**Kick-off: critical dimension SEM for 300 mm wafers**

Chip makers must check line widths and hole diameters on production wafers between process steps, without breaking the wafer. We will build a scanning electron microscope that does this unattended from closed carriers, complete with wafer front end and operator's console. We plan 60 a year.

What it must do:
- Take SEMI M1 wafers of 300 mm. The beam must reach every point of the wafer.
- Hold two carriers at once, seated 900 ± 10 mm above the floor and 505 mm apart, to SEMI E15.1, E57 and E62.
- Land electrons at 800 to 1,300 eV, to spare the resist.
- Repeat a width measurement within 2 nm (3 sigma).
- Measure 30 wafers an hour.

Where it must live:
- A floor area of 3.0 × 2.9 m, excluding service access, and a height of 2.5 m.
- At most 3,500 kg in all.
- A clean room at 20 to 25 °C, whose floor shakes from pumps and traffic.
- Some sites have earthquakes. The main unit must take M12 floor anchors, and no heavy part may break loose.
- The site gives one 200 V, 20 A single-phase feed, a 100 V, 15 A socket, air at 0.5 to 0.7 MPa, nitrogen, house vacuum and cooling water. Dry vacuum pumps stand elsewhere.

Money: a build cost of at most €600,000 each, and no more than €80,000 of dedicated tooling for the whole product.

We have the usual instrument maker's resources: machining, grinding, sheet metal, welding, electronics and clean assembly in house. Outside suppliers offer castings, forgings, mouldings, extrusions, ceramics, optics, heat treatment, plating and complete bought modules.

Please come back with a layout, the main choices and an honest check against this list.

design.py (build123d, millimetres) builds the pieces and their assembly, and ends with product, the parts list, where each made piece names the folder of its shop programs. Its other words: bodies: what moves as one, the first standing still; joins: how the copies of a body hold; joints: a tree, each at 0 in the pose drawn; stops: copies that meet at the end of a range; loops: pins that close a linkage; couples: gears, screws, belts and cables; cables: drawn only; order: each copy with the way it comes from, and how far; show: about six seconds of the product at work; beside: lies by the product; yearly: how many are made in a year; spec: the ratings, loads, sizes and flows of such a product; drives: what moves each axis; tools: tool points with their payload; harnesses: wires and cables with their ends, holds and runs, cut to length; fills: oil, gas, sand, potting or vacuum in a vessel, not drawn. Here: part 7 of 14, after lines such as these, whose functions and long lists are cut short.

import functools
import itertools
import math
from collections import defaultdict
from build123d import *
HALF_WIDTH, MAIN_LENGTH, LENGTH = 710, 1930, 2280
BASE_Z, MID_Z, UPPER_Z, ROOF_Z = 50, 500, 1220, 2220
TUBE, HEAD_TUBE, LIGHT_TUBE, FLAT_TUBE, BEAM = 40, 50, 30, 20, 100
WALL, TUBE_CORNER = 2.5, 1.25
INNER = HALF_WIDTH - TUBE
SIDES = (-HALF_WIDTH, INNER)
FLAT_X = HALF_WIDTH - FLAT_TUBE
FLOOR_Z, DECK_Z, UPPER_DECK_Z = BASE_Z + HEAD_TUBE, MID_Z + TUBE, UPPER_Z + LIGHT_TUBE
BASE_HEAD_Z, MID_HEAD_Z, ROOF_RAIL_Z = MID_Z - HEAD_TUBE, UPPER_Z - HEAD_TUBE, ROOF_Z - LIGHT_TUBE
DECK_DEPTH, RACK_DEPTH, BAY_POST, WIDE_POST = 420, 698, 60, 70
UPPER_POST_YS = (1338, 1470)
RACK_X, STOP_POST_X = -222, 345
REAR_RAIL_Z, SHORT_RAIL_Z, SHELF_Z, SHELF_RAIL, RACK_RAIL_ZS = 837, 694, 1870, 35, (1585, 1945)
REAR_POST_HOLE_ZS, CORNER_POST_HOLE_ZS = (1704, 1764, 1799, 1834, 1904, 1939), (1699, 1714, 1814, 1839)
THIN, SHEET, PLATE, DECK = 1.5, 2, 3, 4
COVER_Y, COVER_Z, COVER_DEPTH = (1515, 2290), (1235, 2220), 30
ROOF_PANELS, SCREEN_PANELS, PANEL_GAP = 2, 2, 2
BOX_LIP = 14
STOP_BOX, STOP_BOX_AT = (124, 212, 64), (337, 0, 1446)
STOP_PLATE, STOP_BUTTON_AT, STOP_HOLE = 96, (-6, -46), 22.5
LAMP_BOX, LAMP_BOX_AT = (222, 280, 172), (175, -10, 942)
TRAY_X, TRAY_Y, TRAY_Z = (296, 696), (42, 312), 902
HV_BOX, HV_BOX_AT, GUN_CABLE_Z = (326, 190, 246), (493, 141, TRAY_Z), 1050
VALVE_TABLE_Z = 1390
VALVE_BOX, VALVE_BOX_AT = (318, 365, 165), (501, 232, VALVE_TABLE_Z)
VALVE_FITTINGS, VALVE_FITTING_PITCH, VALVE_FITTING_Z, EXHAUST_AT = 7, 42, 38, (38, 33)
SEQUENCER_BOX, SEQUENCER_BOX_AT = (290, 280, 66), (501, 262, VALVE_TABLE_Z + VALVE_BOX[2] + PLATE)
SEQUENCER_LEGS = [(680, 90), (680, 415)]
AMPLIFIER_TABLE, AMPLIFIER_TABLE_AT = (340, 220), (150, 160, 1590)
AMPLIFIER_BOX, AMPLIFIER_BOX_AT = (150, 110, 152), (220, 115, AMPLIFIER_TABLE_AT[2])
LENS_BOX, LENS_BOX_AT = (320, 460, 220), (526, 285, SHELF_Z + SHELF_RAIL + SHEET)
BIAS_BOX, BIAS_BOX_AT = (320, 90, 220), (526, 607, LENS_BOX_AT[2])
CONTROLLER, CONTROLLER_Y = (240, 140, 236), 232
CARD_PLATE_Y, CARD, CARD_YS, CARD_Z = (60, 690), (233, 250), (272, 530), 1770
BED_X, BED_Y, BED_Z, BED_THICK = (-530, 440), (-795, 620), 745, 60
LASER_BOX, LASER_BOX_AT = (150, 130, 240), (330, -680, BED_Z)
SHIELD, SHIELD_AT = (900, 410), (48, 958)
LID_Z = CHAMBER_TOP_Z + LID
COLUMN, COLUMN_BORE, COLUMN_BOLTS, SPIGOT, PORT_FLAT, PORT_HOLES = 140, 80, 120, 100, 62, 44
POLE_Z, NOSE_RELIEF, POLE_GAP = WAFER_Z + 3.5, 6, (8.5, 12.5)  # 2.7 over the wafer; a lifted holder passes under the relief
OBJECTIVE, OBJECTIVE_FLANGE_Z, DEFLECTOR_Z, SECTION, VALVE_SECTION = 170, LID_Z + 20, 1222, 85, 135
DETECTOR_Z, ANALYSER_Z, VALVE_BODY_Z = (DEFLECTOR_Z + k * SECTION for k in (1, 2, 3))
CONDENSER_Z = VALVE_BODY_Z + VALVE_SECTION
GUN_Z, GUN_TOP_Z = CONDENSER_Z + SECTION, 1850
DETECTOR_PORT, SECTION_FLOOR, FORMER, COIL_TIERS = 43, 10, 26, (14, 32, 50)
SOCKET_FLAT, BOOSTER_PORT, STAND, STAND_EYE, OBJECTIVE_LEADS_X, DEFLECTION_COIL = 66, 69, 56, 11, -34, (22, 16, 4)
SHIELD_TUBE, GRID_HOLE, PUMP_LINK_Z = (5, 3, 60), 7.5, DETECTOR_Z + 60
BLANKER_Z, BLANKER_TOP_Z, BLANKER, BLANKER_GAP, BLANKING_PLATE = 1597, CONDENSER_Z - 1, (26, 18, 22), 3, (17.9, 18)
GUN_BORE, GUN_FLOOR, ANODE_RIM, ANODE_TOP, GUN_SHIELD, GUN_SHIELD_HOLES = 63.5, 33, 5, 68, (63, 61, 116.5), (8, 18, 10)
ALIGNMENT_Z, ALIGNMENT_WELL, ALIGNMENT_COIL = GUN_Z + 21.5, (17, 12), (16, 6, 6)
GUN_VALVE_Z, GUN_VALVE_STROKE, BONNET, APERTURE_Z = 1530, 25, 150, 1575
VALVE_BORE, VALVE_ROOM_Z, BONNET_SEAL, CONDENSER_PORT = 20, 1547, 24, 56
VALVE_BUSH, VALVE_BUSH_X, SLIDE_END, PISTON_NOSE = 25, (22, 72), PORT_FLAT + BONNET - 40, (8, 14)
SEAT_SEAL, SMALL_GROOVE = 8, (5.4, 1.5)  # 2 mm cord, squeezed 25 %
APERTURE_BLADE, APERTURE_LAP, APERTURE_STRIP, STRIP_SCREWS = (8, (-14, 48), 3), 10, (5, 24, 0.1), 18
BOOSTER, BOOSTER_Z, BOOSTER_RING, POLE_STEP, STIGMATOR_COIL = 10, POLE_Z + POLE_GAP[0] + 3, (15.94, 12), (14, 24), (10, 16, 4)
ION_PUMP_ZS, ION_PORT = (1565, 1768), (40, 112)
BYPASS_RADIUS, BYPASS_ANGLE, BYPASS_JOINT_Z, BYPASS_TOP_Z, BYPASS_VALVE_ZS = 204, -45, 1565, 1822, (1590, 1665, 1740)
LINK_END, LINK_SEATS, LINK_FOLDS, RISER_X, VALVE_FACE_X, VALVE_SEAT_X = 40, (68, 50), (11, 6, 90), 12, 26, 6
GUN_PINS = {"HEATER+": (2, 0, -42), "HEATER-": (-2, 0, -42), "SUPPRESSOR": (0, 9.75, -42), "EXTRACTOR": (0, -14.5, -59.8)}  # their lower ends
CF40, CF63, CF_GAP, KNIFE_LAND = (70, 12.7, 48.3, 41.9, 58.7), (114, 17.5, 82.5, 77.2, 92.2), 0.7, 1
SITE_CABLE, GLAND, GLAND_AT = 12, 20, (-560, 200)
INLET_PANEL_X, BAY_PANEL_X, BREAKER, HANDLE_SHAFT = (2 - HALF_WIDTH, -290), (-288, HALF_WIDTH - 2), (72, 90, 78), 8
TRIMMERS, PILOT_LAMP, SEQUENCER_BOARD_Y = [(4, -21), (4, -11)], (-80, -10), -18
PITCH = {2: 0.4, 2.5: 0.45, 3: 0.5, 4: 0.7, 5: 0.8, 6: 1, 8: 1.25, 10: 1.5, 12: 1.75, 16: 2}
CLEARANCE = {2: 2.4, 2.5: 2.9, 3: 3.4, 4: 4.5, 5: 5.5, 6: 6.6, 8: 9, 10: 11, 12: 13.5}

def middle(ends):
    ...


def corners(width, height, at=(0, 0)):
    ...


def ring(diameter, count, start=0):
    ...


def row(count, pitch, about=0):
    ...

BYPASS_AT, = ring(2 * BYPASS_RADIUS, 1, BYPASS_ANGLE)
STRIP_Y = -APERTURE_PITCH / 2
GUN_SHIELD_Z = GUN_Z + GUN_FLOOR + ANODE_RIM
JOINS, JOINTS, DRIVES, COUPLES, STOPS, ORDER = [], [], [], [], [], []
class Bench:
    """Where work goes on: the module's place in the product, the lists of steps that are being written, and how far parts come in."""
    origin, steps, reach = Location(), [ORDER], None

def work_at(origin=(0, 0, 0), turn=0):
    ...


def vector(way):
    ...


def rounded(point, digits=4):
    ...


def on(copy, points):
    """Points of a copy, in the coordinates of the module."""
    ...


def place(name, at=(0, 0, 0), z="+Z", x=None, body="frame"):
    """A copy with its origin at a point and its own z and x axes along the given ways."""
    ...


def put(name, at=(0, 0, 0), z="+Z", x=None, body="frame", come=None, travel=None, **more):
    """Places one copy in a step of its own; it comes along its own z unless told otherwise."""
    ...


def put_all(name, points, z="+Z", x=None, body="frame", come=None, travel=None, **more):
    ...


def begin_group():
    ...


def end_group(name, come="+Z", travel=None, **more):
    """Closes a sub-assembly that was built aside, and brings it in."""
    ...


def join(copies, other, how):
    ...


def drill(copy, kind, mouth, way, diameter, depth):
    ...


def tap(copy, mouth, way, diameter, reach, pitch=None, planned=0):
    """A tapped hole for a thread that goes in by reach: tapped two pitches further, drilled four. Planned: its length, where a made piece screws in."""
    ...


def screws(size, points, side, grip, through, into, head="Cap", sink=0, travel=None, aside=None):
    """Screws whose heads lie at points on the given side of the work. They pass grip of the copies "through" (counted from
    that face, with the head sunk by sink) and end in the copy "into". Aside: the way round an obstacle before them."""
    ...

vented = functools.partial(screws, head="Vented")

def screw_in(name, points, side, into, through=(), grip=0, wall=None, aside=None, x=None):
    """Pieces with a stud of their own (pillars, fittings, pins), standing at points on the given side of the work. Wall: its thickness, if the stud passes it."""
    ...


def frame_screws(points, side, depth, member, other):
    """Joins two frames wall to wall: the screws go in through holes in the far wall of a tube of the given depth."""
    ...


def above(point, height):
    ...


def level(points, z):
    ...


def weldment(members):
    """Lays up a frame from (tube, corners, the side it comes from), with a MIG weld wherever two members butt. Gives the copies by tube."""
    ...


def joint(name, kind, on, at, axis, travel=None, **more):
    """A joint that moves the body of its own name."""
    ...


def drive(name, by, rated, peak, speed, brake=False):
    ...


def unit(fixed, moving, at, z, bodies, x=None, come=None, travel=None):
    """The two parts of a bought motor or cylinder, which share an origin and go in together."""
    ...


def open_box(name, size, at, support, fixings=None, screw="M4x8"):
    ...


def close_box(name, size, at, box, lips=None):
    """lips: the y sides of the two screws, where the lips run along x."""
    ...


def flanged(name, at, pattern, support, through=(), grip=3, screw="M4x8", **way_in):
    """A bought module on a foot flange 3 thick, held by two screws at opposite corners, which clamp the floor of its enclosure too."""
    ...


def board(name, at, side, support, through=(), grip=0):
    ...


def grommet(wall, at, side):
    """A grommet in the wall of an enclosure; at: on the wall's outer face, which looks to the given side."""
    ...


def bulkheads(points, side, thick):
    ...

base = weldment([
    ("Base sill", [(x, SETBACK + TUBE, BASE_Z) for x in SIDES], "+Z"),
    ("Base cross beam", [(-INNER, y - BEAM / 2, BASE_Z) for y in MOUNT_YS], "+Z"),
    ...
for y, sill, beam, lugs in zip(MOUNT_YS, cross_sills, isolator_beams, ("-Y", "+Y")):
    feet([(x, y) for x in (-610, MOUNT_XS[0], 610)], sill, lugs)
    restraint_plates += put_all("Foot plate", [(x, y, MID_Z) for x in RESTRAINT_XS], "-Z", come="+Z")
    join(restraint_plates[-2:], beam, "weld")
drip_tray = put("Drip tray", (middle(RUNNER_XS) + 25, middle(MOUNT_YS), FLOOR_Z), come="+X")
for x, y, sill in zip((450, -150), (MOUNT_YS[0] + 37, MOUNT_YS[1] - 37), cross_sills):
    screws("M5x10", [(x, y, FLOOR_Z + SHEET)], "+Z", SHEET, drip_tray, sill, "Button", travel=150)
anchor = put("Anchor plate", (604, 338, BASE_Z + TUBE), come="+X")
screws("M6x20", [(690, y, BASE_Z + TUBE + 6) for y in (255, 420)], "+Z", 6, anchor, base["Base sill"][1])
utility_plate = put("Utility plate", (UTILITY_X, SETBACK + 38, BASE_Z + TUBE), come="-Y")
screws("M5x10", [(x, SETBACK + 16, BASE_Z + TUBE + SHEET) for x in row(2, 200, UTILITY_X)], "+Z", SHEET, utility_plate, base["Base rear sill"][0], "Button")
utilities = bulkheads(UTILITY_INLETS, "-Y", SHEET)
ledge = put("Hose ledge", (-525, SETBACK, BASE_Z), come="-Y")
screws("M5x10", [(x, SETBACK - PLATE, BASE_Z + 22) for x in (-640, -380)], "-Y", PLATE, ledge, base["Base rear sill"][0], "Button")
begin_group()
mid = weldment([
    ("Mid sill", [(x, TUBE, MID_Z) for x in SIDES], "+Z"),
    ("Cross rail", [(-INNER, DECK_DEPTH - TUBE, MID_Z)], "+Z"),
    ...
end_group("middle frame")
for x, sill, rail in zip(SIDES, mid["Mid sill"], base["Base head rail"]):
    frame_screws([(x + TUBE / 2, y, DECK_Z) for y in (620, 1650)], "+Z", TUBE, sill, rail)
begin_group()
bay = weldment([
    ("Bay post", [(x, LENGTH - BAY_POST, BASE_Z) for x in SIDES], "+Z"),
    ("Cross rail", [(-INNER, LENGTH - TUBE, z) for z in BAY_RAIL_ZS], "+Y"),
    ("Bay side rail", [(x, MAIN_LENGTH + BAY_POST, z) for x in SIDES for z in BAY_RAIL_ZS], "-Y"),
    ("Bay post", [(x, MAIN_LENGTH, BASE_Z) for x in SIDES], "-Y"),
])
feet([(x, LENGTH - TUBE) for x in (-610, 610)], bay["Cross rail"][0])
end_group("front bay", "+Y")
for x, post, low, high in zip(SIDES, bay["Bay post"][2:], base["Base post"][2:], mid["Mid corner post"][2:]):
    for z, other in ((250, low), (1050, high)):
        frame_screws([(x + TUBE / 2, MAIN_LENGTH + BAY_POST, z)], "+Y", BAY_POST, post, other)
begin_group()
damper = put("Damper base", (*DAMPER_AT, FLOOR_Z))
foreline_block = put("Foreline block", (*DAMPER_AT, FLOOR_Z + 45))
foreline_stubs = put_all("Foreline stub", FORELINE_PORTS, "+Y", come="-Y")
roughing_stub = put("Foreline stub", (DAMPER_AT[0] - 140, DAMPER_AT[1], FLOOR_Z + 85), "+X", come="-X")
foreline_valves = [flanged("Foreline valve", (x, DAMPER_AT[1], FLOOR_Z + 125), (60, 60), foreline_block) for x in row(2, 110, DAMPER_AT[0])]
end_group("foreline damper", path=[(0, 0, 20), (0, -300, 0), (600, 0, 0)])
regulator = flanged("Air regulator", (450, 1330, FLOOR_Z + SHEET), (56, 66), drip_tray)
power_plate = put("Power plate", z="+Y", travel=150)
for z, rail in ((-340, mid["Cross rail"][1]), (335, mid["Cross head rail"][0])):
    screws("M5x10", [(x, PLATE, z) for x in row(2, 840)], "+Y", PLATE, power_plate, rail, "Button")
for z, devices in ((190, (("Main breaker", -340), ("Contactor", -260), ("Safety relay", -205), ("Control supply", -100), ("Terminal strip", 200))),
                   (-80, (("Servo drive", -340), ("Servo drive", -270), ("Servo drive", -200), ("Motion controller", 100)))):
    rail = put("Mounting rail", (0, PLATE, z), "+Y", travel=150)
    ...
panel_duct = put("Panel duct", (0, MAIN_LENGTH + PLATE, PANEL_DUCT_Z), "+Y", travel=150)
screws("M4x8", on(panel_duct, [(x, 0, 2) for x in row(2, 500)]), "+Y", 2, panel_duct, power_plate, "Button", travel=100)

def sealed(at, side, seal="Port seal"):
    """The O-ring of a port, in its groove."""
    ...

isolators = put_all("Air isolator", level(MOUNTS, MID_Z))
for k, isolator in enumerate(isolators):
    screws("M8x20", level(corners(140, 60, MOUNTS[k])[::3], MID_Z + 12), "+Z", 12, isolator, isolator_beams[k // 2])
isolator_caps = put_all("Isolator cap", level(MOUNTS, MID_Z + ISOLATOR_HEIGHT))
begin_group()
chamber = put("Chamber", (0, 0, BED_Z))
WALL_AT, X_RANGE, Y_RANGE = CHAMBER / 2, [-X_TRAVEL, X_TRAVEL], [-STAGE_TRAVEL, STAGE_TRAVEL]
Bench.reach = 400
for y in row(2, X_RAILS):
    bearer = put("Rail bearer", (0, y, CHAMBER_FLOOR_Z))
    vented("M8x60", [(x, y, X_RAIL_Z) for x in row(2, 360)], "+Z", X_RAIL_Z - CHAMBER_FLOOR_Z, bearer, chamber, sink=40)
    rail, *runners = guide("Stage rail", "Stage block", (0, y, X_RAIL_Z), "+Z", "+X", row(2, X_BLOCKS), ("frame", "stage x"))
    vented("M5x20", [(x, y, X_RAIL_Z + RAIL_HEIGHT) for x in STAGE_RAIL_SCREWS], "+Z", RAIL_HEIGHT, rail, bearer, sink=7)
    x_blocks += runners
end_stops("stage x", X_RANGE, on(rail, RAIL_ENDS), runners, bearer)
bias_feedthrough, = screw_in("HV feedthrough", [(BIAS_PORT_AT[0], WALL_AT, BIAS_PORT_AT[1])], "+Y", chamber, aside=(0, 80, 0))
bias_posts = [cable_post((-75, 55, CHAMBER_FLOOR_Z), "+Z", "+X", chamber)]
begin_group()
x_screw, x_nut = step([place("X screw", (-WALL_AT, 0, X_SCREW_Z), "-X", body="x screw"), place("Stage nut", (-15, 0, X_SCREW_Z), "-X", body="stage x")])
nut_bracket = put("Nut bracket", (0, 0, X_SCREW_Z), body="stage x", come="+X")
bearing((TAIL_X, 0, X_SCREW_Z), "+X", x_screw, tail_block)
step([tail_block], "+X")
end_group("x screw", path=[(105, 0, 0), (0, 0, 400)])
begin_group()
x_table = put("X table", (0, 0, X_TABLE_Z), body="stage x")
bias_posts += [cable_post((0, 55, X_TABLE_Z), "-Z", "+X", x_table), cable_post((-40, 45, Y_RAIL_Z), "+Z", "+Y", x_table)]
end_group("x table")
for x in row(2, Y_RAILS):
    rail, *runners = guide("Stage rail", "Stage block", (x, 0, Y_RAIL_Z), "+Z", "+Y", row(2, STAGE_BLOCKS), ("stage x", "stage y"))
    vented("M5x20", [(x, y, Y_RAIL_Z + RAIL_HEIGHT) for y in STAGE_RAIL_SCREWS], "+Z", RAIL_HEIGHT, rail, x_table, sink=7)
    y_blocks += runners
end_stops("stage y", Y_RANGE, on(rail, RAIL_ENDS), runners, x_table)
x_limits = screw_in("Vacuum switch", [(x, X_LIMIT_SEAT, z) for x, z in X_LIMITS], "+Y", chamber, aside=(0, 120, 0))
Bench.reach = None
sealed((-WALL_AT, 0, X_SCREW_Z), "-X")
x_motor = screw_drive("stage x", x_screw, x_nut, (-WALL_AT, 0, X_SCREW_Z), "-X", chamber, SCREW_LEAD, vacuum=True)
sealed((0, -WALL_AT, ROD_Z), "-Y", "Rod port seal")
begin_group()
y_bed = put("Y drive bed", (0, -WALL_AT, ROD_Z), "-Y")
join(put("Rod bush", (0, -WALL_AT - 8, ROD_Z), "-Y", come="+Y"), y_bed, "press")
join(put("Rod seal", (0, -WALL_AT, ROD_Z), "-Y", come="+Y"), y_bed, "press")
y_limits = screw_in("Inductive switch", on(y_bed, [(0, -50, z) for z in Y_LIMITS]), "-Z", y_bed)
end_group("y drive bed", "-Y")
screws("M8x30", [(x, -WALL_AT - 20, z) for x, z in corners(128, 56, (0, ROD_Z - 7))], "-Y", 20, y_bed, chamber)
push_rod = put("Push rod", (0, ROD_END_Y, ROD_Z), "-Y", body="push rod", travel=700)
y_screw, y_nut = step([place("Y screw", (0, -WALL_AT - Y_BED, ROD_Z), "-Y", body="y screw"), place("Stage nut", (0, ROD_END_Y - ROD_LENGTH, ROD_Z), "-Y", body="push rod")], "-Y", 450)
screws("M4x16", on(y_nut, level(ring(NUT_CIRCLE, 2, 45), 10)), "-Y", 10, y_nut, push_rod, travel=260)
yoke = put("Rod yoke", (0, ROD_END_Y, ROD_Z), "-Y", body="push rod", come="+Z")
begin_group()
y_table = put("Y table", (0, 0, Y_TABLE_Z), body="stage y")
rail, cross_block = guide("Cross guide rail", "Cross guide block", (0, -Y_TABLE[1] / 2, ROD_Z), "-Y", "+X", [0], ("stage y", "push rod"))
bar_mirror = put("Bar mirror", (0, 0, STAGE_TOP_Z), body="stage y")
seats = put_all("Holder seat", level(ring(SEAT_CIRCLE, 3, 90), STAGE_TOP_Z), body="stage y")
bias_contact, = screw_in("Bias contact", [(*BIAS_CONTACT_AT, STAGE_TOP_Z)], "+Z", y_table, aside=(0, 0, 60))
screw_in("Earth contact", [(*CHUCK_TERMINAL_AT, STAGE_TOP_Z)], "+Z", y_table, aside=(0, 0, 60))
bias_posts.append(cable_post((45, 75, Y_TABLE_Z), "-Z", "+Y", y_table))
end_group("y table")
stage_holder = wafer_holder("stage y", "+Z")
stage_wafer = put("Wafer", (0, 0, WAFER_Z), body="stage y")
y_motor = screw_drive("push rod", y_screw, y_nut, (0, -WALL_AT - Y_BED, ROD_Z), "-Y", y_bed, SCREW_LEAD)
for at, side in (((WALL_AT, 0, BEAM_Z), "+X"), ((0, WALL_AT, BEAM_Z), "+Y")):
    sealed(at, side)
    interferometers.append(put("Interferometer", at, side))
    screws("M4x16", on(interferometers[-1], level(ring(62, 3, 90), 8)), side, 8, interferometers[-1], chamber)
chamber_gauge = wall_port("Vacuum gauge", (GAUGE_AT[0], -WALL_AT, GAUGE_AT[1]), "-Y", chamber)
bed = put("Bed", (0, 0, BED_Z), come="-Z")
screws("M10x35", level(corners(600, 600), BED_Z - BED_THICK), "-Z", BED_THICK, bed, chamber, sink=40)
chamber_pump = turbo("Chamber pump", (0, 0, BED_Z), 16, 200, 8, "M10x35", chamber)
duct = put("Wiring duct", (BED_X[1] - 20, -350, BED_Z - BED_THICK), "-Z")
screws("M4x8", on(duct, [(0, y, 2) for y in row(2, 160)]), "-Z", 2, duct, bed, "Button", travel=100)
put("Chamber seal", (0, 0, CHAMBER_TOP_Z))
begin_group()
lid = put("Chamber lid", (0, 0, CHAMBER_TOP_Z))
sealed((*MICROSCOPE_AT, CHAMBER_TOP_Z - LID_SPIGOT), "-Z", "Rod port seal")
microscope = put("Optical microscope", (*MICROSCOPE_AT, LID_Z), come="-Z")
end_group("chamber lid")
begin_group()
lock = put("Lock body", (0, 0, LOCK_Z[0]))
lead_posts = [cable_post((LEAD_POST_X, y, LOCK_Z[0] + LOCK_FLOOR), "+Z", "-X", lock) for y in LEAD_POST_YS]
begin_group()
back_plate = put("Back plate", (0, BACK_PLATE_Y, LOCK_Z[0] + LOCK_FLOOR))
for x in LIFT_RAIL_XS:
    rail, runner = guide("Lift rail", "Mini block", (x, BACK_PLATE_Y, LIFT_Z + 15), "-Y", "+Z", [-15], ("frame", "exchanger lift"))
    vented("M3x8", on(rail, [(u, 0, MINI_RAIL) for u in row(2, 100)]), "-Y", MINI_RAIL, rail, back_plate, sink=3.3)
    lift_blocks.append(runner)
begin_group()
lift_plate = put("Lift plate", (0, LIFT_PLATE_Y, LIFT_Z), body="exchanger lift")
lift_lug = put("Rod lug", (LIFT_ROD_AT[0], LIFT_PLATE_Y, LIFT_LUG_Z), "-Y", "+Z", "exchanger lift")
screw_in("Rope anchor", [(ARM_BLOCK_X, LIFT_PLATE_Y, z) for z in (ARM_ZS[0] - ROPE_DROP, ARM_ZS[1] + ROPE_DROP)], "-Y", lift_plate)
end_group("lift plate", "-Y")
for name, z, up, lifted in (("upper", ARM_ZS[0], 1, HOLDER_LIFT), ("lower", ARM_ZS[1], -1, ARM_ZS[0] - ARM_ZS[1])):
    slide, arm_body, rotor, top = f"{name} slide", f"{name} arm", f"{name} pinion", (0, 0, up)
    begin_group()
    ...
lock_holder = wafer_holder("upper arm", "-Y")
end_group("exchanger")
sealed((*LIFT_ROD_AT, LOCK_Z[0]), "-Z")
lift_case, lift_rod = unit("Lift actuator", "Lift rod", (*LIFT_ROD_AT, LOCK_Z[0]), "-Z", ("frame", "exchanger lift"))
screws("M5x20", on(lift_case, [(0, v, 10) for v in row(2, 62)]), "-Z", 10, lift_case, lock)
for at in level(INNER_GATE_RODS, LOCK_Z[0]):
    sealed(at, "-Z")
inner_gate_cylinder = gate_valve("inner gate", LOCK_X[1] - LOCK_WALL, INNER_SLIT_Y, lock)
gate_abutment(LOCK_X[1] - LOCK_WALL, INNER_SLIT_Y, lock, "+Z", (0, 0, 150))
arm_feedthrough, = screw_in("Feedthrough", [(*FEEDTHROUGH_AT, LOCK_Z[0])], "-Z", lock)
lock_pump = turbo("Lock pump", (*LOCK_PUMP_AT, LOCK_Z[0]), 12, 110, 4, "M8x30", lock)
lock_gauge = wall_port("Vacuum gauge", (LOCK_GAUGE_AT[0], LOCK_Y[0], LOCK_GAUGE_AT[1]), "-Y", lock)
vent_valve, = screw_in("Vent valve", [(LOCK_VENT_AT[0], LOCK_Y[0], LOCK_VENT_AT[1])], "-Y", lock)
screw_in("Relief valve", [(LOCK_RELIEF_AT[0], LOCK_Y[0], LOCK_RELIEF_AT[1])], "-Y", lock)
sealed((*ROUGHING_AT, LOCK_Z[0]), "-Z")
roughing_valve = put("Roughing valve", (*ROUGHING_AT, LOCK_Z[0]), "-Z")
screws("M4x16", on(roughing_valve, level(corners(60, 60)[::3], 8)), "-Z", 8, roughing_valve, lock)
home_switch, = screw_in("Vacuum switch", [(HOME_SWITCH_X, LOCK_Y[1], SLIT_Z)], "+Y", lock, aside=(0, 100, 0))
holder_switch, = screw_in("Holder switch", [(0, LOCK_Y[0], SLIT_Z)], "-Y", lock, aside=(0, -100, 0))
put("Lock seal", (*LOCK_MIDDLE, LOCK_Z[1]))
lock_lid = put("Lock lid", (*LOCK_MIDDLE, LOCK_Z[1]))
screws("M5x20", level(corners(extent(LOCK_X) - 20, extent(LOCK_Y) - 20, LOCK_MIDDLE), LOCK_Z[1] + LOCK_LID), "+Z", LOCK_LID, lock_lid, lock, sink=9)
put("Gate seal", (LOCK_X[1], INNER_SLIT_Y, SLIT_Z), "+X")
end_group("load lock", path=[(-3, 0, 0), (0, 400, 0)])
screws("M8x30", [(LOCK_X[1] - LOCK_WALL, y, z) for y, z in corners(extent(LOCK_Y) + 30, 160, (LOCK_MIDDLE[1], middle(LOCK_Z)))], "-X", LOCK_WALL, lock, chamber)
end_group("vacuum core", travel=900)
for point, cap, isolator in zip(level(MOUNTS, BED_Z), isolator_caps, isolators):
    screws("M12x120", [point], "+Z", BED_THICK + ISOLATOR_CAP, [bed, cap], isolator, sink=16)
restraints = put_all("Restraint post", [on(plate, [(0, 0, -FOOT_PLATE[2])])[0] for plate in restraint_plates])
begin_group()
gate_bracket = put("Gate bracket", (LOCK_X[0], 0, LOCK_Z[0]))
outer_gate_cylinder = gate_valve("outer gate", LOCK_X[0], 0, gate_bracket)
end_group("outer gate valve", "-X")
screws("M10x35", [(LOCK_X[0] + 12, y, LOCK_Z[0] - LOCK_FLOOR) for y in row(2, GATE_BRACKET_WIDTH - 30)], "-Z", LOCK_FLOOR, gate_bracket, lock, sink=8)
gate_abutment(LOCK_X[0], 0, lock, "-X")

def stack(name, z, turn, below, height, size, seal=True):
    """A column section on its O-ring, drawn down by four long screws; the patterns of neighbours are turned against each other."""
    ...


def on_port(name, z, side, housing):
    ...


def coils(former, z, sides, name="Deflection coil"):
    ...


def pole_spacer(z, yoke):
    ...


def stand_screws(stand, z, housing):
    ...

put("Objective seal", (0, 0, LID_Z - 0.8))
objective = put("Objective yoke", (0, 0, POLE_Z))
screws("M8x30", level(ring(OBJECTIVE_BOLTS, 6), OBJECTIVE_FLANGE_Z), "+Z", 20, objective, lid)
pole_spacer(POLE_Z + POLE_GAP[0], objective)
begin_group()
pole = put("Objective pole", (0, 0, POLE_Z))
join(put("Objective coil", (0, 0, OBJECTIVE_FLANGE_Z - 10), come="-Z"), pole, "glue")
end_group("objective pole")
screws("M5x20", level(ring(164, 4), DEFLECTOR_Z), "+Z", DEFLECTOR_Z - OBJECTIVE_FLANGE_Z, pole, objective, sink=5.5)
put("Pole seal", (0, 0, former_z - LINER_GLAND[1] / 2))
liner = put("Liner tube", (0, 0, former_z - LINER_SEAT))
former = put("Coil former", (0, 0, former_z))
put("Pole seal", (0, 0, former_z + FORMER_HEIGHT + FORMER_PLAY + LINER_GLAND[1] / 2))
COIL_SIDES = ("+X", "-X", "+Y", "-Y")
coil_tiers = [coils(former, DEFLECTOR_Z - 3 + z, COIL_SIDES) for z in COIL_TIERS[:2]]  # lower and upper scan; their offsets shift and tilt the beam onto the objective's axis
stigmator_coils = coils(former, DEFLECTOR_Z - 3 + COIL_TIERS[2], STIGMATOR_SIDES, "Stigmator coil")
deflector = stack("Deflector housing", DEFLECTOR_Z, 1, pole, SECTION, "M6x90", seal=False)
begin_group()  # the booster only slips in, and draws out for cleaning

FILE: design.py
booster = put("Booster tube", (0, 0, BOOSTER_Z))
join([put("Booster insulator", (0, 0, z)) for z in (POLE_Z + POLE_STEP[1], DETECTOR_Z - 8)], booster, "glue")
end_group("booster")
COIL_SOCKET_AT = (0, -SOCKET_FLAT, DEFLECTOR_Z + DETECTOR_PORT)
booster_feedthrough, = screw_in("HV feedthrough", [(-PORT_FLAT, 0, DEFLECTOR_Z + BOOSTER_PORT)], "-X", deflector, aside=(-400, 0, 0))
coil_socket, = screw_in("Coil feedthrough", [COIL_SOCKET_AT], "-Y", deflector)

detector_housing = stack("Detector housing", DETECTOR_Z, -1, deflector, SECTION, "M6x90")
begin_group()
floor_z = DETECTOR_Z + SECTION_FLOOR
stand = put("Electrode stand", (0, 0, floor_z))
filter_coils = coils(stand, floor_z + 14, ("+Y", "-Y"))
filter_electrodes = [put("Filter electrode", (0, 0, floor_z + 4), x=x, come="-Z") for x in ("+X", "-X")]
conversion_plate = put("Conversion plate", (0, 0, floor_z + STAND))
join([*filter_electrodes, conversion_plate], stand, "glue")
end_group("crossed-field deflector")
stand_screws(stand, floor_z, detector_housing)
filter_feedthrough, = screw_in("Feedthrough", [(-SOCKET_FLAT, 0, floor_z + STAND_EYE)], "-X", detector_housing, aside=(-400, 0, 0))
lower_detector = on_port("Electron detector", DETECTOR_Z + DETECTOR_PORT, "+X", detector_housing)
outward = vector((*BYPASS_AT, 0))
link_fittings = screw_in("Link fitting", [outward * LINK_SEATS[0] + (0, 0, PUMP_LINK_Z)], outward, detector_housing)

analyser = stack(place("Analyser housing", (0, 0, ANALYSER_Z), x="-X"), ANALYSER_Z, 1, detector_housing, SECTION, "M6x90")
begin_group()
floor_z = ANALYSER_Z + SECTION_FLOOR
stand = put("Electrode stand", (0, 0, floor_z), x="-X")
shield_electrode = put("Shield electrode", (0, 0, floor_z + STAND))
join([put("Analyser grid", (0, 0, floor_z + STAND_EYE - 1), come="-Z"), shield_electrode], stand, "glue")
end_group("energy analyser")
stand_screws(stand, floor_z, analyser)
grid_feedthrough, = screw_in("HV feedthrough", [(SOCKET_FLAT, 0, floor_z + STAND_EYE)], "+X", analyser, aside=(400, 0, 0))
upper_detector = on_port("Electron detector", ANALYSER_Z + DETECTOR_PORT, "-X", analyser)

put("Column seal", (0, 0, VALVE_BODY_Z - 3.8))
begin_group()
valve_body = put("Valve body", (0, 0, VALVE_BODY_Z))
ion_ports = [put("Ion pump port", (0, -ION_PORT[1], ION_PUMP_ZS[0]), "-Y")]
join(ion_ports[0], valve_body, "weld")
valve_seat = put("Valve seat", (0, 0, VALVE_ROOM_Z))
join(valve_seat, valve_body, "weld")
join(put("Valve bush", (VALVE_BUSH_X[0], 0, GUN_VALVE_Z), "+X"), valve_body, "press")
link_fittings += screw_in("Link fitting", [outward * LINK_SEATS[0] + (0, 0, BYPASS_VALVE_ZS[0])], outward, valve_body)
end_group("valve body")
screws("M6x140", level(ring(COLUMN_BOLTS, 4, 32), CONDENSER_Z), "+Z", VALVE_SECTION, valve_body, analyser, sink=7)
bonnet = on_port("Valve bonnet", GUN_VALVE_Z, "+X", valve_body)
put("Bonnet seal", (PORT_FLAT + BONNET - SMALL_GROOVE[1] / 2, 0, GUN_VALVE_Z), "+X", travel=40)
begin_group()
valve_cylinder, valve_piston = unit("Valve cylinder", "Valve piston", (PORT_FLAT + BONNET, 0, GUN_VALVE_Z), "+X", ("frame", "gun valve"))
valve_slide = put("Valve slide", (0, 0, GUN_VALVE_Z), "+X", body="gun valve", come="-X")
vented("M3x8", [(SLIDE_END - PISTON_NOSE[1] / 2, 0, GUN_VALVE_Z + VALVE_BORE / 2)], "+Z", (VALVE_BORE - PISTON_NOSE[0]) / 2 + 0.5, valve_slide, valve_piston, sink=5)
toward_seat = vector((-1, 0, 1))
seat_seal = put("Seat seal", toward_seat * (1 - SMALL_GROOVE[1]) + (0, 0, GUN_VALVE_Z), toward_seat, "+Y", "gun valve", travel=20)
join(seat_seal, valve_slide, "glue")  # vulcanised in
GUN_VALVE_PORTS = [(PORT_FLAT + BONNET + x, 0, GUN_VALVE_Z + 25) for x in (30, 108)]
gun_valve_fittings = screw_in("Air fitting", GUN_VALVE_PORTS, "+Z", valve_cylinder)
end_group("gun valve", "+X", 260)
screws("M6x140", on(valve_cylinder, level(corners(36, 36)[::3], 122)), "+X", 122, valve_cylinder, bonnet)
joint("gun valve", "slide", "frame", (0, 0, GUN_VALVE_Z), "+X", [0, GUN_VALVE_STROKE])
STOPS.append({"joint": "gun valve", "at": 0, "between": [valve_slide, valve_seat]})
drive("gun valve", (valve_cylinder, valve_piston), 250, 460, 50)  # opening against spring and vacuum, and shutting
sealed((0, PORT_FLAT, APERTURE_Z), "+Y")
begin_group()
aperture_drive = put("Aperture drive", (0, PORT_FLAT, APERTURE_Z), "+Y")
aperture_blade = put("Aperture blade", (0, 0, APERTURE_Z))
strip_z = APERTURE_Z + APERTURE_BLADE[2]
vented("M2x5", [(0, APERTURE_BLADE[1][1] - APERTURE_LAP / 2, strip_z)], "+Z", APERTURE_BLADE[2], aperture_blade, aperture_drive, sink=1)
aperture_strip = put("Aperture strip", (0, 0, strip_z))
vented("M2x5", [(0, y, strip_z + APERTURE_STRIP[2]) for y in row(2, STRIP_SCREWS, STRIP_Y)], "+Z", APERTURE_STRIP[2], aperture_strip, aperture_blade)
end_group("aperture", "+Y")
screws("M4x16", on(aperture_drive, level(corners(PORT_HOLES, PORT_HOLES), 8)), "+Y", 8, aperture_drive, valve_body)

put("Column seal", (0, 0, CONDENSER_Z - 3.8))
begin_group()
condenser = put("Condenser yoke", (0, 0, CONDENSER_Z))
blanker = put("Blanker sleeve", (0, 0, BLANKER_TOP_Z), come="-Z")
blanking_plates = [put("Blanking plate", (0, 0, BLANKER_TOP_Z - BLANKER[2]), x=x, come="-Z") for x in ("+X", "-X")]
join([condenser, *blanking_plates], blanker, "glue")  # ceramic cement
end_group("condenser yoke and blanker")
blanker_feedthroughs = [screw_in("HV feedthrough", [(side * SOCKET_FLAT, 0, BLANKER_Z)], (side, 0, 0), valve_body, aside=(side * 60, 0, 0))[0] for side in (-1, 1)]
join(put("Condenser coil", (0, 0, CONDENSER_Z + 12)), condenser, "glue")
pole_spacer(CONDENSER_Z + 51, condenser)
condenser_socket, = screw_in("Panel socket", [(-SOCKET_FLAT, 0, CONDENSER_Z + CONDENSER_PORT)], "-X", condenser)
condenser_cap = put("Condenser cap", (0, 0, GUN_Z - 20))
screws("M6x90", level(ring(COLUMN_BOLTS, 4, 58), GUN_Z), "+Z", SECTION, [condenser_cap, condenser], valve_body, sink=7)

put("Column seal", (0, 0, GUN_Z - 3.8))
begin_group()
gun_chamber = put("Gun chamber", (0, 0, GUN_Z))
ion_ports.append(put("Ion pump port", (0, -ION_PORT[1], ION_PUMP_ZS[1]), "-Y"))
join(ion_ports[1], gun_chamber, "weld")
link_fittings += screw_in("Link fitting", [outward * LINK_SEATS[1] + (0, 0, BYPASS_VALVE_ZS[2])], outward, gun_chamber)
alignment_coils = [put("Alignment coil", vector(side) * ALIGNMENT_WELL[1] + (0, 0, ALIGNMENT_Z), side, travel=80) for side in COIL_SIDES]
join(alignment_coils, gun_chamber, "glue")
end_group("gun chamber")
for x, y in ring(COLUMN_BOLTS, 4, 25):
    screws("M6x20", [(x, y, GUN_Z + 12)], "+Z", 12, gun_chamber, condenser_cap, aside=rounded((5 * x, 5 * y, 0)))
put("Anode", (0, 0, GUN_Z + GUN_FLOOR))
put("Gun shield", (0, 0, GUN_SHIELD_Z))
put("Gun gasket", (0, 0, GUN_TOP_Z))
begin_group()
flange_z = GUN_TOP_Z + CF_GAP
gun_flange = put("Gun flange", (0, 0, flange_z))
gun_insulator = put("Gun insulator", (0, 0, flange_z), come="-Z")
join([gun_flange, gun_insulator], put("Gun collar", (0, 0, flange_z + CF63[1] + 16)), "braze")
gun_pins = put_all("Gun pin", [above(end, flange_z) for end in GUN_PINS.values()])
join(gun_pins, gun_insulator, "braze")
for pin in gun_pins[2:]:
    join(put("Gun contact", *on(pin, [(0, 0, 0)]), come="-Z"), pin, "crimp")
# The tip is centred in its electrodes on a jig; a worn gun is exchanged whole, at its Conflat flange and its supply's plug
for name, drop in (("Emitter", 50), ("Suppressor", 50), ("Extractor", 42)):
    join(put(name, (0, 0, flange_z - drop), come="-Z"), gun_insulator, "glue")  # ceramic cement
end_group("gun")
screws("M8x30", level(ring(CF63[4], 8, 22.5), flange_z + CF63[1]), "+Z", CF63[1] + CF_GAP, gun_flange, gun_chamber)
begin_group()
cable_head = put("Cable head", (0, 0, flange_z + CF63[1]))
gun_plug, = screw_in("Gun plug", on(cable_head, [(0, 0, 124)]), "+Z", cable_head, aside=(0, 0, 30))
end_group("cable head")
for side in ("+X", "-X"):
    at = vector(side) * 36 + (0, 0, flange_z + CF63[1] + 13)
    drill(cable_head, "clearance", at, -vector(side), CLEARANCE[4], 7)
    screws("M4x8", [at], side, 6, cable_head, gun_flange, "Button", sink=3)

ion_pumps = []
for z, port in zip(ION_PUMP_ZS, ion_ports):
    put("Pump gasket", (0, -ION_PORT[1], z), "-Y")
    ion_pumps.append(put("Ion pump", (0, -ION_PORT[1] - CF_GAP, z), "-Y"))
    for point in on(port, level(ring(CF40[4], 6), -CF40[1])):
        screws("M6x20", [point], "+Y", CF40[1] + CF_GAP, port, ion_pumps[-1], aside=(math.copysign(400, point.X), 0, 0))
STAY_Y = -ION_PORT[1] - CF_GAP - 118
stay = put("Ion pump stay", (0, STAY_Y, LID_Z), come="-Y")
screws("M5x10", [(x, STAY_Y - 35, LID_Z + 5) for x in row(2, 36)], "+Z", 5, stay, lid, "Button")
for z, pump in zip(ION_PUMP_ZS, ion_pumps):
    screws("M5x10", [(0, STAY_Y - 5, z)], "-Y", 5, stay, pump, "Button")

sealed((*BYPASS_AT, LID_Z), "+Z")
begin_group()
bypass_pipe = put("Bypass pipe", (*BYPASS_AT, LID_Z))
manifold = put("Bypass manifold", (*BYPASS_AT, BYPASS_JOINT_Z))
links = put_all("Bypass link", [outward * LINK_END + (0, 0, z) for z in (PUMP_LINK_Z, *BYPASS_VALVE_ZS[::2])], outward, come=-outward)
join(links[0], bypass_pipe, "weld")
join([bypass_pipe, *links[1:]], manifold, "weld")
screw_in("Service plug", [(BYPASS_AT[0] - VALVE_FACE_X, BYPASS_AT[1], BYPASS_VALVE_ZS[1])], "-X", manifold)
end_group("bypass", path=[(0, 0, 1), rounded(outward * 100)])  # the links give while its foot passes over the O-ring
for link, fitting in zip(links, link_fittings):
    join(fitting, link, "crimp")  # the nut swages its ferrule on the tube
for point in on(bypass_pipe, level(ring(70, 4), 8)):
    screws("M5x20", [point], "+Z", 8, bypass_pipe, lid, aside=(400, 0, 0) if point.X + point.Y > 0 else (0, -400, 0))
for name, z in zip(("column bypass", "bypass isolator", "gun bypass"), BYPASS_VALVE_ZS):
    at = (BYPASS_AT[0] + 26, BYPASS_AT[1], z)
    tap(manifold, at, "-X", 16, 8, 1.5)
    insert, wheel = unit("Valve insert", "Hand wheel", at, "+X", ("frame", name), travel=60)
    joint(name, "screw", "frame", at, "+X", [0, 720], pitch=PITCH[8])
    STOPS.append({"joint": name, "at": 0, "between": [wheel, manifold]})
pirani, = screw_in("Pirani gauge", [(*BYPASS_AT, BYPASS_TOP_Z)], "+Z", manifold)

SHIELD_FIXINGS = corners(640, 280, (0, SHIELD_AT[1]))
shield_spacers = screw_in("Cover spacer", [(WALL_AT, *at) for at in SHIELD_FIXINGS], "+X", chamber)
shield = put("Side shield", (WALL_AT + COVER_DEPTH, *SHIELD_AT), "-X", path=[(25, 0, 0), (0, 0, 490), (0, -900, 0)])
for at, spacer in zip(SHIELD_FIXINGS, shield_spacers):
    screws("M5x10", [(WALL_AT + COVER_DEPTH, *at)], "+X", THIN, shield, spacer, "Button", travel=20)
laser_box = put("Laser box chassis", LASER_BOX_AT)
laser_unit = flanged("Laser unit", (LASER_BOX_AT[0] - 15, LASER_BOX_AT[1], BED_Z + THIN), (50, 102), bed, [laser_box], 3 + THIN, "M4x16",
                     path=[(0, BOX_LIP, 0), (0, 0, LASER_BOX[2] + 20)])
LASER_OUTLETS = [(LASER_BOX_AT[0] - 30, LASER_BOX_AT[1] - LASER_BOX[1] / 2, z) for z in row(3, 48, BED_Z + 160)]
laser_sockets = screw_in("Panel socket", LASER_OUTLETS, "-Y", laser_box)
close_box("Laser box", LASER_BOX, LASER_BOX_AT, laser_box, lips=(-1, -1))

# ---------------------------------------------------------------- service end, middle tier
work_at()
DECK_TOP = DECK_Z + DECK
deck = put("Rear deck", (0, (DECK_DEPTH + TUBE) / 2, DECK_Z), come="+X")
screws("M5x10", [(x, DECK_DEPTH - 20, DECK_TOP) for x in row(2, 1000)], "+Z", DECK, deck, mid["Cross rail"][0], "Button")
for x, sill in zip(SIDES, mid["Mid sill"]):
    screws("M5x10", [(x + TUBE / 2, 70, DECK_TOP)], "+Z", DECK, deck, sill, "Button")
TRAY_LEGS = [(322, 58), (322, 290), (682, 140), (425, 290)]
tray_legs = screw_in("Tray pillar", level(TRAY_LEGS, DECK_TOP), "+Z", deck, wall=DECK, aside=(500, 0, 0))
drill(mid["Mid sill"][1], "clearance", (*TRAY_LEGS[2], DECK_Z), "-Z", CLEARANCE[8], 2 * WALL)
transformer = flanged("Transformer", (484, 108, DECK_TOP), (100, 106), deck)
choke = put("Line choke", (112, 88, DECK_TOP))
screws("M6x90", on(choke, [(0, 0, 71)]), "+Z", 71, choke, deck)
blower = flanged("Exhaust blower", (-10, 130, DECK_TOP), (96, 96), deck)
stand = put("Board stand", (-500, 135, DECK_TOP))
screws("M4x8", level(corners(268, 130, (-500, 135))[::3], DECK_TOP + SHEET), "+Z", SHEET, stand, deck, "Button")
distribution_board = board("Distribution board", (-500, 135, DECK_TOP + 52), "+Z", stand)

begin_group()
tray = put("Supply tray", (middle(TRAY_X), middle(TRAY_Y), TRAY_Z))
controller = put("Pump controller", (698, CONTROLLER_Y, TRAY_Z - SHEET), come="-Z")
screws("M4x8", [(x, y, TRAY_Z) for x in (480, 660) for y in (250, 278)], "+Z", SHEET, tray, controller, "Button")
fascia = put("Controller fascia", (698, CONTROLLER_Y, TRAY_Z - SHEET), come="+X")
screws("M3x6", [(700, y, z) for y, z in corners(126, 220, (CONTROLLER_Y, TRAY_Z - 138))], "+X", SHEET, fascia, controller, "Button")
gun_box = put("Gun supply chassis", HV_BOX_AT)
gun_supply = flanged("Gun supply", (HV_BOX_AT[0], 126, TRAY_Z + THIN), (216, 80), tray, [gun_box], 3 + THIN)
GUN_OUTLETS = [(HV_BOX_AT[0] + HV_BOX[0] / 2, 215, z) for z in row(4, 50, 1030)]
grommet(gun_box, (HV_BOX_AT[0], HV_BOX_AT[1] + HV_BOX[1] / 2, GUN_CABLE_Z), "+Y")
supply_plug, = screw_in("Gun plug", [(HV_BOX_AT[0], 201, GUN_CABLE_Z)], "+Y", gun_supply, aside=(0, 60, 0))
gun_sockets = screw_in("Panel socket", GUN_OUTLETS, "+X", gun_box)
close_box("Gun supply", HV_BOX, HV_BOX_AT, gun_box)
end_group("gun supply tray", "+Z", 15)
for (x, y), leg in zip(TRAY_LEGS, tray_legs):
    screws("M5x10", [(x, y, TRAY_Z)], "+Z", SHEET, tray, leg, "Button")

lamp_bracket = put("Lamp bracket", (LAMP_BOX_AT[0], 0, REAR_RAIL_Z + TUBE))
screws("M5x10", [(x, 18, REAR_RAIL_Z + TUBE + PLATE) for x in row(2, 160, LAMP_BOX_AT[0])], "+Z", PLATE, lamp_bracket, mid["Mid rear rail"][0], "Button")

lamp_box = open_box("Lamp box", LAMP_BOX, LAMP_BOX_AT, lamp_bracket, corners(170, 54, (LAMP_BOX_AT[0], 83)))
light_source = put("Light source", (LAMP_BOX_AT[0], -55, LAMP_BOX_AT[2] + THIN))
screws("M4x8", on(light_source, [(x, -40, -THIN) for x in row(2, 100)]), "-Z", THIN, lamp_box, light_source, "Button")
grommet(lamp_box, (LAMP_BOX_AT[0] - 34, LAMP_BOX_AT[1] + LAMP_BOX[1] / 2, LAMP_BOX_AT[2] + THIN + 60), "+Y")
close_box("Lamp box", LAMP_BOX, LAMP_BOX_AT, lamp_box, lips=(-1, 1))

# ---------------------------------------------------------------- upper frame
begin_group()
upper = weldment([
    ("Upper sill", [(x, LIGHT_TUBE, UPPER_Z) for x in SIDES], "+Z"),
    ("Upper cross sill", [(-INNER, RACK_DEPTH, UPPER_Z)], "+Z"),
    ("Upper corner post", [(x, y, UPPER_Z) for y in (0, LENGTH - LIGHT_TUBE) for x in SIDES], "+Z"),
    ("Upper cross rail", [(-INNER, y, UPPER_Z) for y in (0, LENGTH - LIGHT_TUBE)], "+Z"),
    ("Upper deck rail", [(x, LIGHT_TUBE, UPPER_Z) for x in (RACK_X, STOP_POST_X)], "+Z"),
    ("Upper flat post", [(x, RACK_DEPTH, UPPER_DECK_Z) for x in (-HALF_WIDTH, FLAT_X)], "+Z"),
    ("Upper light post", [*[(FLAT_X, y, UPPER_DECK_Z) for y in UPPER_POST_YS], (-HALF_WIDTH, UPPER_POST_YS[1], UPPER_DECK_Z)], "+Z"),
    ("Upper rear post", [(x, 0, UPPER_DECK_Z) for x in (RACK_X, STOP_POST_X)], "+Z"),
    ("Upper inner post", [(x - 20, RACK_DEPTH, UPPER_DECK_Z) for x in (RACK_X, STOP_POST_X)], "+Z"),
    ("Shelf rail", [(x, LIGHT_TUBE, SHELF_Z) for x in (STOP_POST_X, FLAT_X)], "+Z"),
    ("Rack rail", [(RACK_X, LIGHT_TUBE, z) for z in RACK_RAIL_ZS], "-X"),
    ("Roof rail", [(x, LIGHT_TUBE, ROOF_RAIL_Z) for x in SIDES], "+Z"),
    ("Upper cross rail", [(-INNER, y, ROOF_RAIL_Z) for y in (0, RACK_DEPTH + 10, UPPER_POST_YS[1], LENGTH - LIGHT_TUBE)], "+Z"),
])
COVER_FIXINGS = [((LENGTH - 15, 1290), upper["Upper corner post"][3]), ((LENGTH - 15, 2150), upper["Upper corner post"][3]),
                 ((1580, ROOF_Z - 15), upper["Roof rail"][1])]
cover_bosses = put_all("Cover boss", [(HALF_WIDTH, *at) for at, _ in COVER_FIXINGS], "+X")
for cover_boss, (_, member) in zip(cover_bosses, COVER_FIXINGS):
    join(cover_boss, member, "weld")
end_group("upper frame")
for k, ys, head in ((0, (900, 1850), "Mid left head"), (1, (900,), "Mid head rail"), (1, (1850,), "Mid short head")):
    frame_screws([(SIDES[k] + TUBE / 2, y, UPPER_DECK_Z) for y in ys], "+Z", LIGHT_TUBE, upper["Upper sill"][k], mid[head][0])
for x, head in ((-650, "Mid rear head left"), (620, "Mid rear head right")):
    frame_screws([(x, 15, UPPER_DECK_Z)], "+Z", LIGHT_TUBE, upper["Upper cross rail"][0], mid[head][0])

# ---------------------------------------------------------------- service end, upper tier
for post, x, zs in ((upper["Upper rear post"][1], STOP_POST_X + 20, REAR_POST_HOLE_ZS), (upper["Upper corner post"][1], INNER + TUBE / 2, CORNER_POST_HOLE_ZS)):
    for z in zs:  # for the brackets of options
        tap(post, (x, 0, z), "+Y", 4, WALL)
UPPER_TOP, RACK_MIDDLE = UPPER_DECK_Z + DECK, (LIGHT_TUBE + RACK_DEPTH) / 2
upper_deck = put("Upper deck", ((RACK_X + FLAT_X) / 2, RACK_MIDDLE, UPPER_DECK_Z), come="+X")
for x, rail in ((RACK_X + 15, upper["Upper deck rail"][0]), (INNER + 10, upper["Upper sill"][1])):
    screws("M5x10", [(x, y, UPPER_TOP) for y in row(2, 480, RACK_MIDDLE)], "+Z", DECK, upper_deck, rail, "Button")
ion_shelf = put("Ion supply shelf", (-444, RACK_DEPTH / 2 + 24, UPPER_DECK_Z), travel=100)
for y, sill in ((15, upper["Upper cross rail"][0]), (RACK_DEPTH + 25, upper["Upper cross sill"][0])):
    screws("M5x10", [(-444, y, UPPER_DECK_Z + PLATE)], "+Z", PLATE, ion_shelf, sill, "Button")
ion_supply = flanged("Ion pump supply", (-444, 330, UPPER_DECK_Z + PLATE), (360, 380), ion_shelf)

card_x = RACK_X + LIGHT_TUBE
card_plate = put("Card plate", (card_x, middle(CARD_PLATE_Y), middle(RACK_RAIL_ZS) + SHELF_RAIL / 2), come="+X", travel=100)
for z, rail in zip(RACK_RAIL_ZS, upper["Rack rail"]):
    screws("M5x10", [(card_x + PLATE, y, z + SHELF_RAIL / 2) for y in row(2, 580, middle(CARD_PLATE_Y))], "+X", PLATE, card_plate, rail, "Button")
scan_board, lens_board = (board(name, (card_x + PLATE, y, CARD_Z), "+X", card_plate) for name, y in zip(("Scan board", "Lens board"), CARD_YS))

VALVE_LEGS = corners(VALVE_BOX[0] - 60, VALVE_BOX[1] + 16, (VALVE_BOX_AT[0] + 22, VALVE_BOX_AT[1]))
valve_legs = screw_in("Valve pillar", level(VALVE_LEGS, UPPER_TOP), "+Z", upper_deck, wall=DECK)
valve_table = put("Valve table", VALVE_BOX_AT, come="+X")
for (x, y), leg in zip(VALVE_LEGS, valve_legs):
    screws("M5x10", [(x, y, VALVE_TABLE_Z)], "+Z", PLATE, valve_table, leg, "Button")
valve_box = put("Valve box chassis", VALVE_BOX_AT)
valve_island = flanged("Valve island", (*VALVE_BOX_AT[:2], VALVE_TABLE_Z + THIN), (70, 256), valve_table, [valve_box], 3 + THIN)
VALVE_OUTLETS = [(VALVE_BOX_AT[0] + VALVE_BOX[0] / 2, y, VALVE_TABLE_Z + VALVE_FITTING_Z) for y in row(VALVE_FITTINGS, VALVE_FITTING_PITCH, VALVE_BOX_AT[1] + 30)]
grommet(valve_box, Vector(VALVE_BOX_AT) + (-VALVE_BOX[0] / 2, 100, 60), "-X")
valve_outlets = bulkheads(VALVE_OUTLETS, "+X", THIN)
valve_hood = close_box("Valve box", VALVE_BOX, VALVE_BOX_AT, valve_box)
sequencer_legs = screw_in("Sequencer pillar", level(SEQUENCER_LEGS, UPPER_TOP), "+Z", upper_deck, wall=DECK)
Bench.reach = 200
sequencer_table = put("Sequencer table", SEQUENCER_BOX_AT)
for (x, y), leg in zip(SEQUENCER_LEGS, sequencer_legs):
    drill(upper["Upper sill"][1], "clearance", (x, y, UPPER_DECK_Z), "-Z", CLEARANCE[8], 2 * WALL)
    screws("M5x10", [(x, y, SEQUENCER_BOX_AT[2])], "+Z", PLATE, sequencer_table, leg, "Button")
sequencer_box = put("Sequencer chassis", SEQUENCER_BOX_AT)
for point in level(corners(240, 240, SEQUENCER_BOX_AT)[1:3], SEQUENCER_BOX_AT[2] + THIN):
    drill(valve_hood, "clearance", above(point, -THIN - PLATE), "-Z", CLEARANCE[4], THIN)
    screws("M4x8", [point], "+Z", THIN, sequencer_box, sequencer_table, "Button")
sequencer_board = board("Sequencer board", Vector(SEQUENCER_BOX_AT) + (0, SEQUENCER_BOARD_Y, THIN), "+Z", sequencer_table, [sequencer_box], THIN)
SEQUENCER_OUTLETS = [(SEQUENCER_BOX_AT[0] + SEQUENCER_BOX[0] / 2, y, SEQUENCER_BOX_AT[2] + 42) for y in row(5, 52, SEQUENCER_BOX_AT[1])]
for y in (34, 111):
    grommet(sequencer_box, Vector(SEQUENCER_BOX_AT) + (-SEQUENCER_BOX[0] / 2, y, 28), "-X")
sequencer_sockets = screw_in("Panel socket", SEQUENCER_OUTLETS, "+X", sequencer_box)
close_box("Sequencer", SEQUENCER_BOX, SEQUENCER_BOX_AT, sequencer_box)

Bench.reach = None
AMPLIFIER_LEGS = corners(AMPLIFIER_TABLE[0] - 22, AMPLIFIER_TABLE[1] - 22, AMPLIFIER_TABLE_AT)
amplifier_legs = screw_in("Amplifier pillar", level(AMPLIFIER_LEGS, UPPER_TOP), "+Z", upper_deck, wall=DECK)
amplifier_table = put("Amplifier table", AMPLIFIER_TABLE_AT)
for point, leg in zip(level(AMPLIFIER_LEGS, AMPLIFIER_TABLE_AT[2]), amplifier_legs):
    screw_in("Guard pillar", [point], "+Z", leg, [amplifier_table], PLATE)
amplifier_box = open_box("Amplifier", AMPLIFIER_BOX, AMPLIFIER_BOX_AT, amplifier_table)
video_board = board("Video board", above(AMPLIFIER_BOX_AT, THIN), "+Z", amplifier_table, [amplifier_box], THIN)
amplifier_eye = grommet(amplifier_box, Vector(AMPLIFIER_BOX_AT) + (0, AMPLIFIER_BOX[1] / 2, 100), "+Y")
close_box("Amplifier", AMPLIFIER_BOX, AMPLIFIER_BOX_AT, amplifier_box, lips=(1, 1))

begin_group()
top_shelf = put("Top shelf", ((STOP_POST_X + HALF_WIDTH) / 2, RACK_MIDDLE, SHELF_Z + SHELF_RAIL))
lens_box = put("Lens supply chassis", LENS_BOX_AT)
linear_supplies = [flanged("Linear supply", (LENS_BOX_AT[0], y, LENS_BOX_AT[2] + THIN), (216, 120), top_shelf, [lens_box], 3 + THIN) for y in row(2, 190, LENS_BOX_AT[1])]
for supply in linear_supplies:
    lens_eye = grommet(lens_box, *on(supply, [(-LENS_BOX[0] / 2, 0, 60)]), "-X")
close_box("Lens supply", LENS_BOX, LENS_BOX_AT, lens_box)
bias_box = put("Bias supply chassis", BIAS_BOX_AT)
bias_supply = flanged("Bias supply", above(BIAS_BOX_AT, THIN), (216, 40), top_shelf, [bias_box], 3 + THIN)
bias_eye = grommet(bias_box, *on(bias_supply, [(-BIAS_BOX[0] / 2, 0, 60)]), "-X")
close_box("Bias supply", BIAS_BOX, BIAS_BOX_AT, bias_box)
end_group("top shelf", path=[(0, 0, 8), (400, 0, 0)])
for x, rail in zip((STOP_POST_X, FLAT_X), upper["Shelf rail"]):
    screws("M4x8", [(x + FLAT_TUBE / 2, y, LENS_BOX_AT[2]) for y in row(2, 620, RACK_MIDDLE)], "+Z", SHEET, top_shelf, rail, "Button")

stop_x, _, stop_z = STOP_BOX_AT
stop_box = put("Stop box chassis", STOP_BOX_AT, "-Y")
screws("M5x10", [(STOP_POST_X + 15, -THIN, z) for z in row(2, 160, stop_z)], "-Y", THIN, stop_box, upper["Upper rear post"][1], "Button")
STOP_OUTLET = (stop_x - STOP_BOX[0] / 2, -30, stop_z + 88)
stop_socket, = screw_in("Panel socket", [STOP_OUTLET], "-X", stop_box)
begin_group()
stop_hood = put("Stop box hood", STOP_BOX_AT, "-Y")
button_at = Vector(stop_x + STOP_BUTTON_AT[0], -STOP_BOX[2], stop_z + STOP_BUTTON_AT[1])
put("Stop plate", button_at, "-Y")
put("Stop button", button_at - (0, 1, 0), "-Y")
put("Button nut", button_at + (0, THIN, 0), "+Y")
end_group("stop button", "-Y")
screws("M3x6", [(stop_x + STOP_BOX[0] / 2 + THIN, -24, z) for z in row(2, 58, stop_z + 51)], "+X", THIN, stop_hood, stop_box, "Button")

# ---------------------------------------------------------------- covers, hangers and catches
for y in row(ROOF_PANELS, LENGTH / ROOF_PANELS, LENGTH / 2):
    panel = put("Roof panel", (0, y, ROOF_Z))
    for x, rail in zip(SIDES, upper["Roof rail"]):
        screws("M4x8", [(x + TUBE / 2, at, ROOF_Z + THIN) for at in row(2, 560, y)], "+Z", THIN, panel, rail, "Button")
for y in row(SCREEN_PANELS, LENGTH / SCREEN_PANELS, LENGTH / 2):
    panel = put("Side screen", (-HALF_WIDTH, y, (UPPER_Z + ROOF_Z) / 2), "-X")
    for z, rail in ((UPPER_Z + 15, upper["Upper sill"][0]), (ROOF_Z - 15, upper["Roof rail"][0])):
        screws("M4x8", [(-HALF_WIDTH - THIN, at, z) for at in row(2, 760, y)], "-X", THIN, panel, rail, "Button")
inlet_panel, bay_panel = (put(name, (middle(ends), LENGTH, (BASE_Z + UPPER_Z) / 2), come="+Y") for name, ends in (("Inlet panel", INLET_PANEL_X), ("Bay panel", BAY_PANEL_X)))
drill(inlet_panel, "clearance", (GLAND_AT[0], LENGTH, GLAND_AT[1]), "+Y", GLAND + 0.5, THIN)
gland = put("Cable gland", (GLAND_AT[0], LENGTH + THIN, GLAND_AT[1]), "+Y", travel=30)
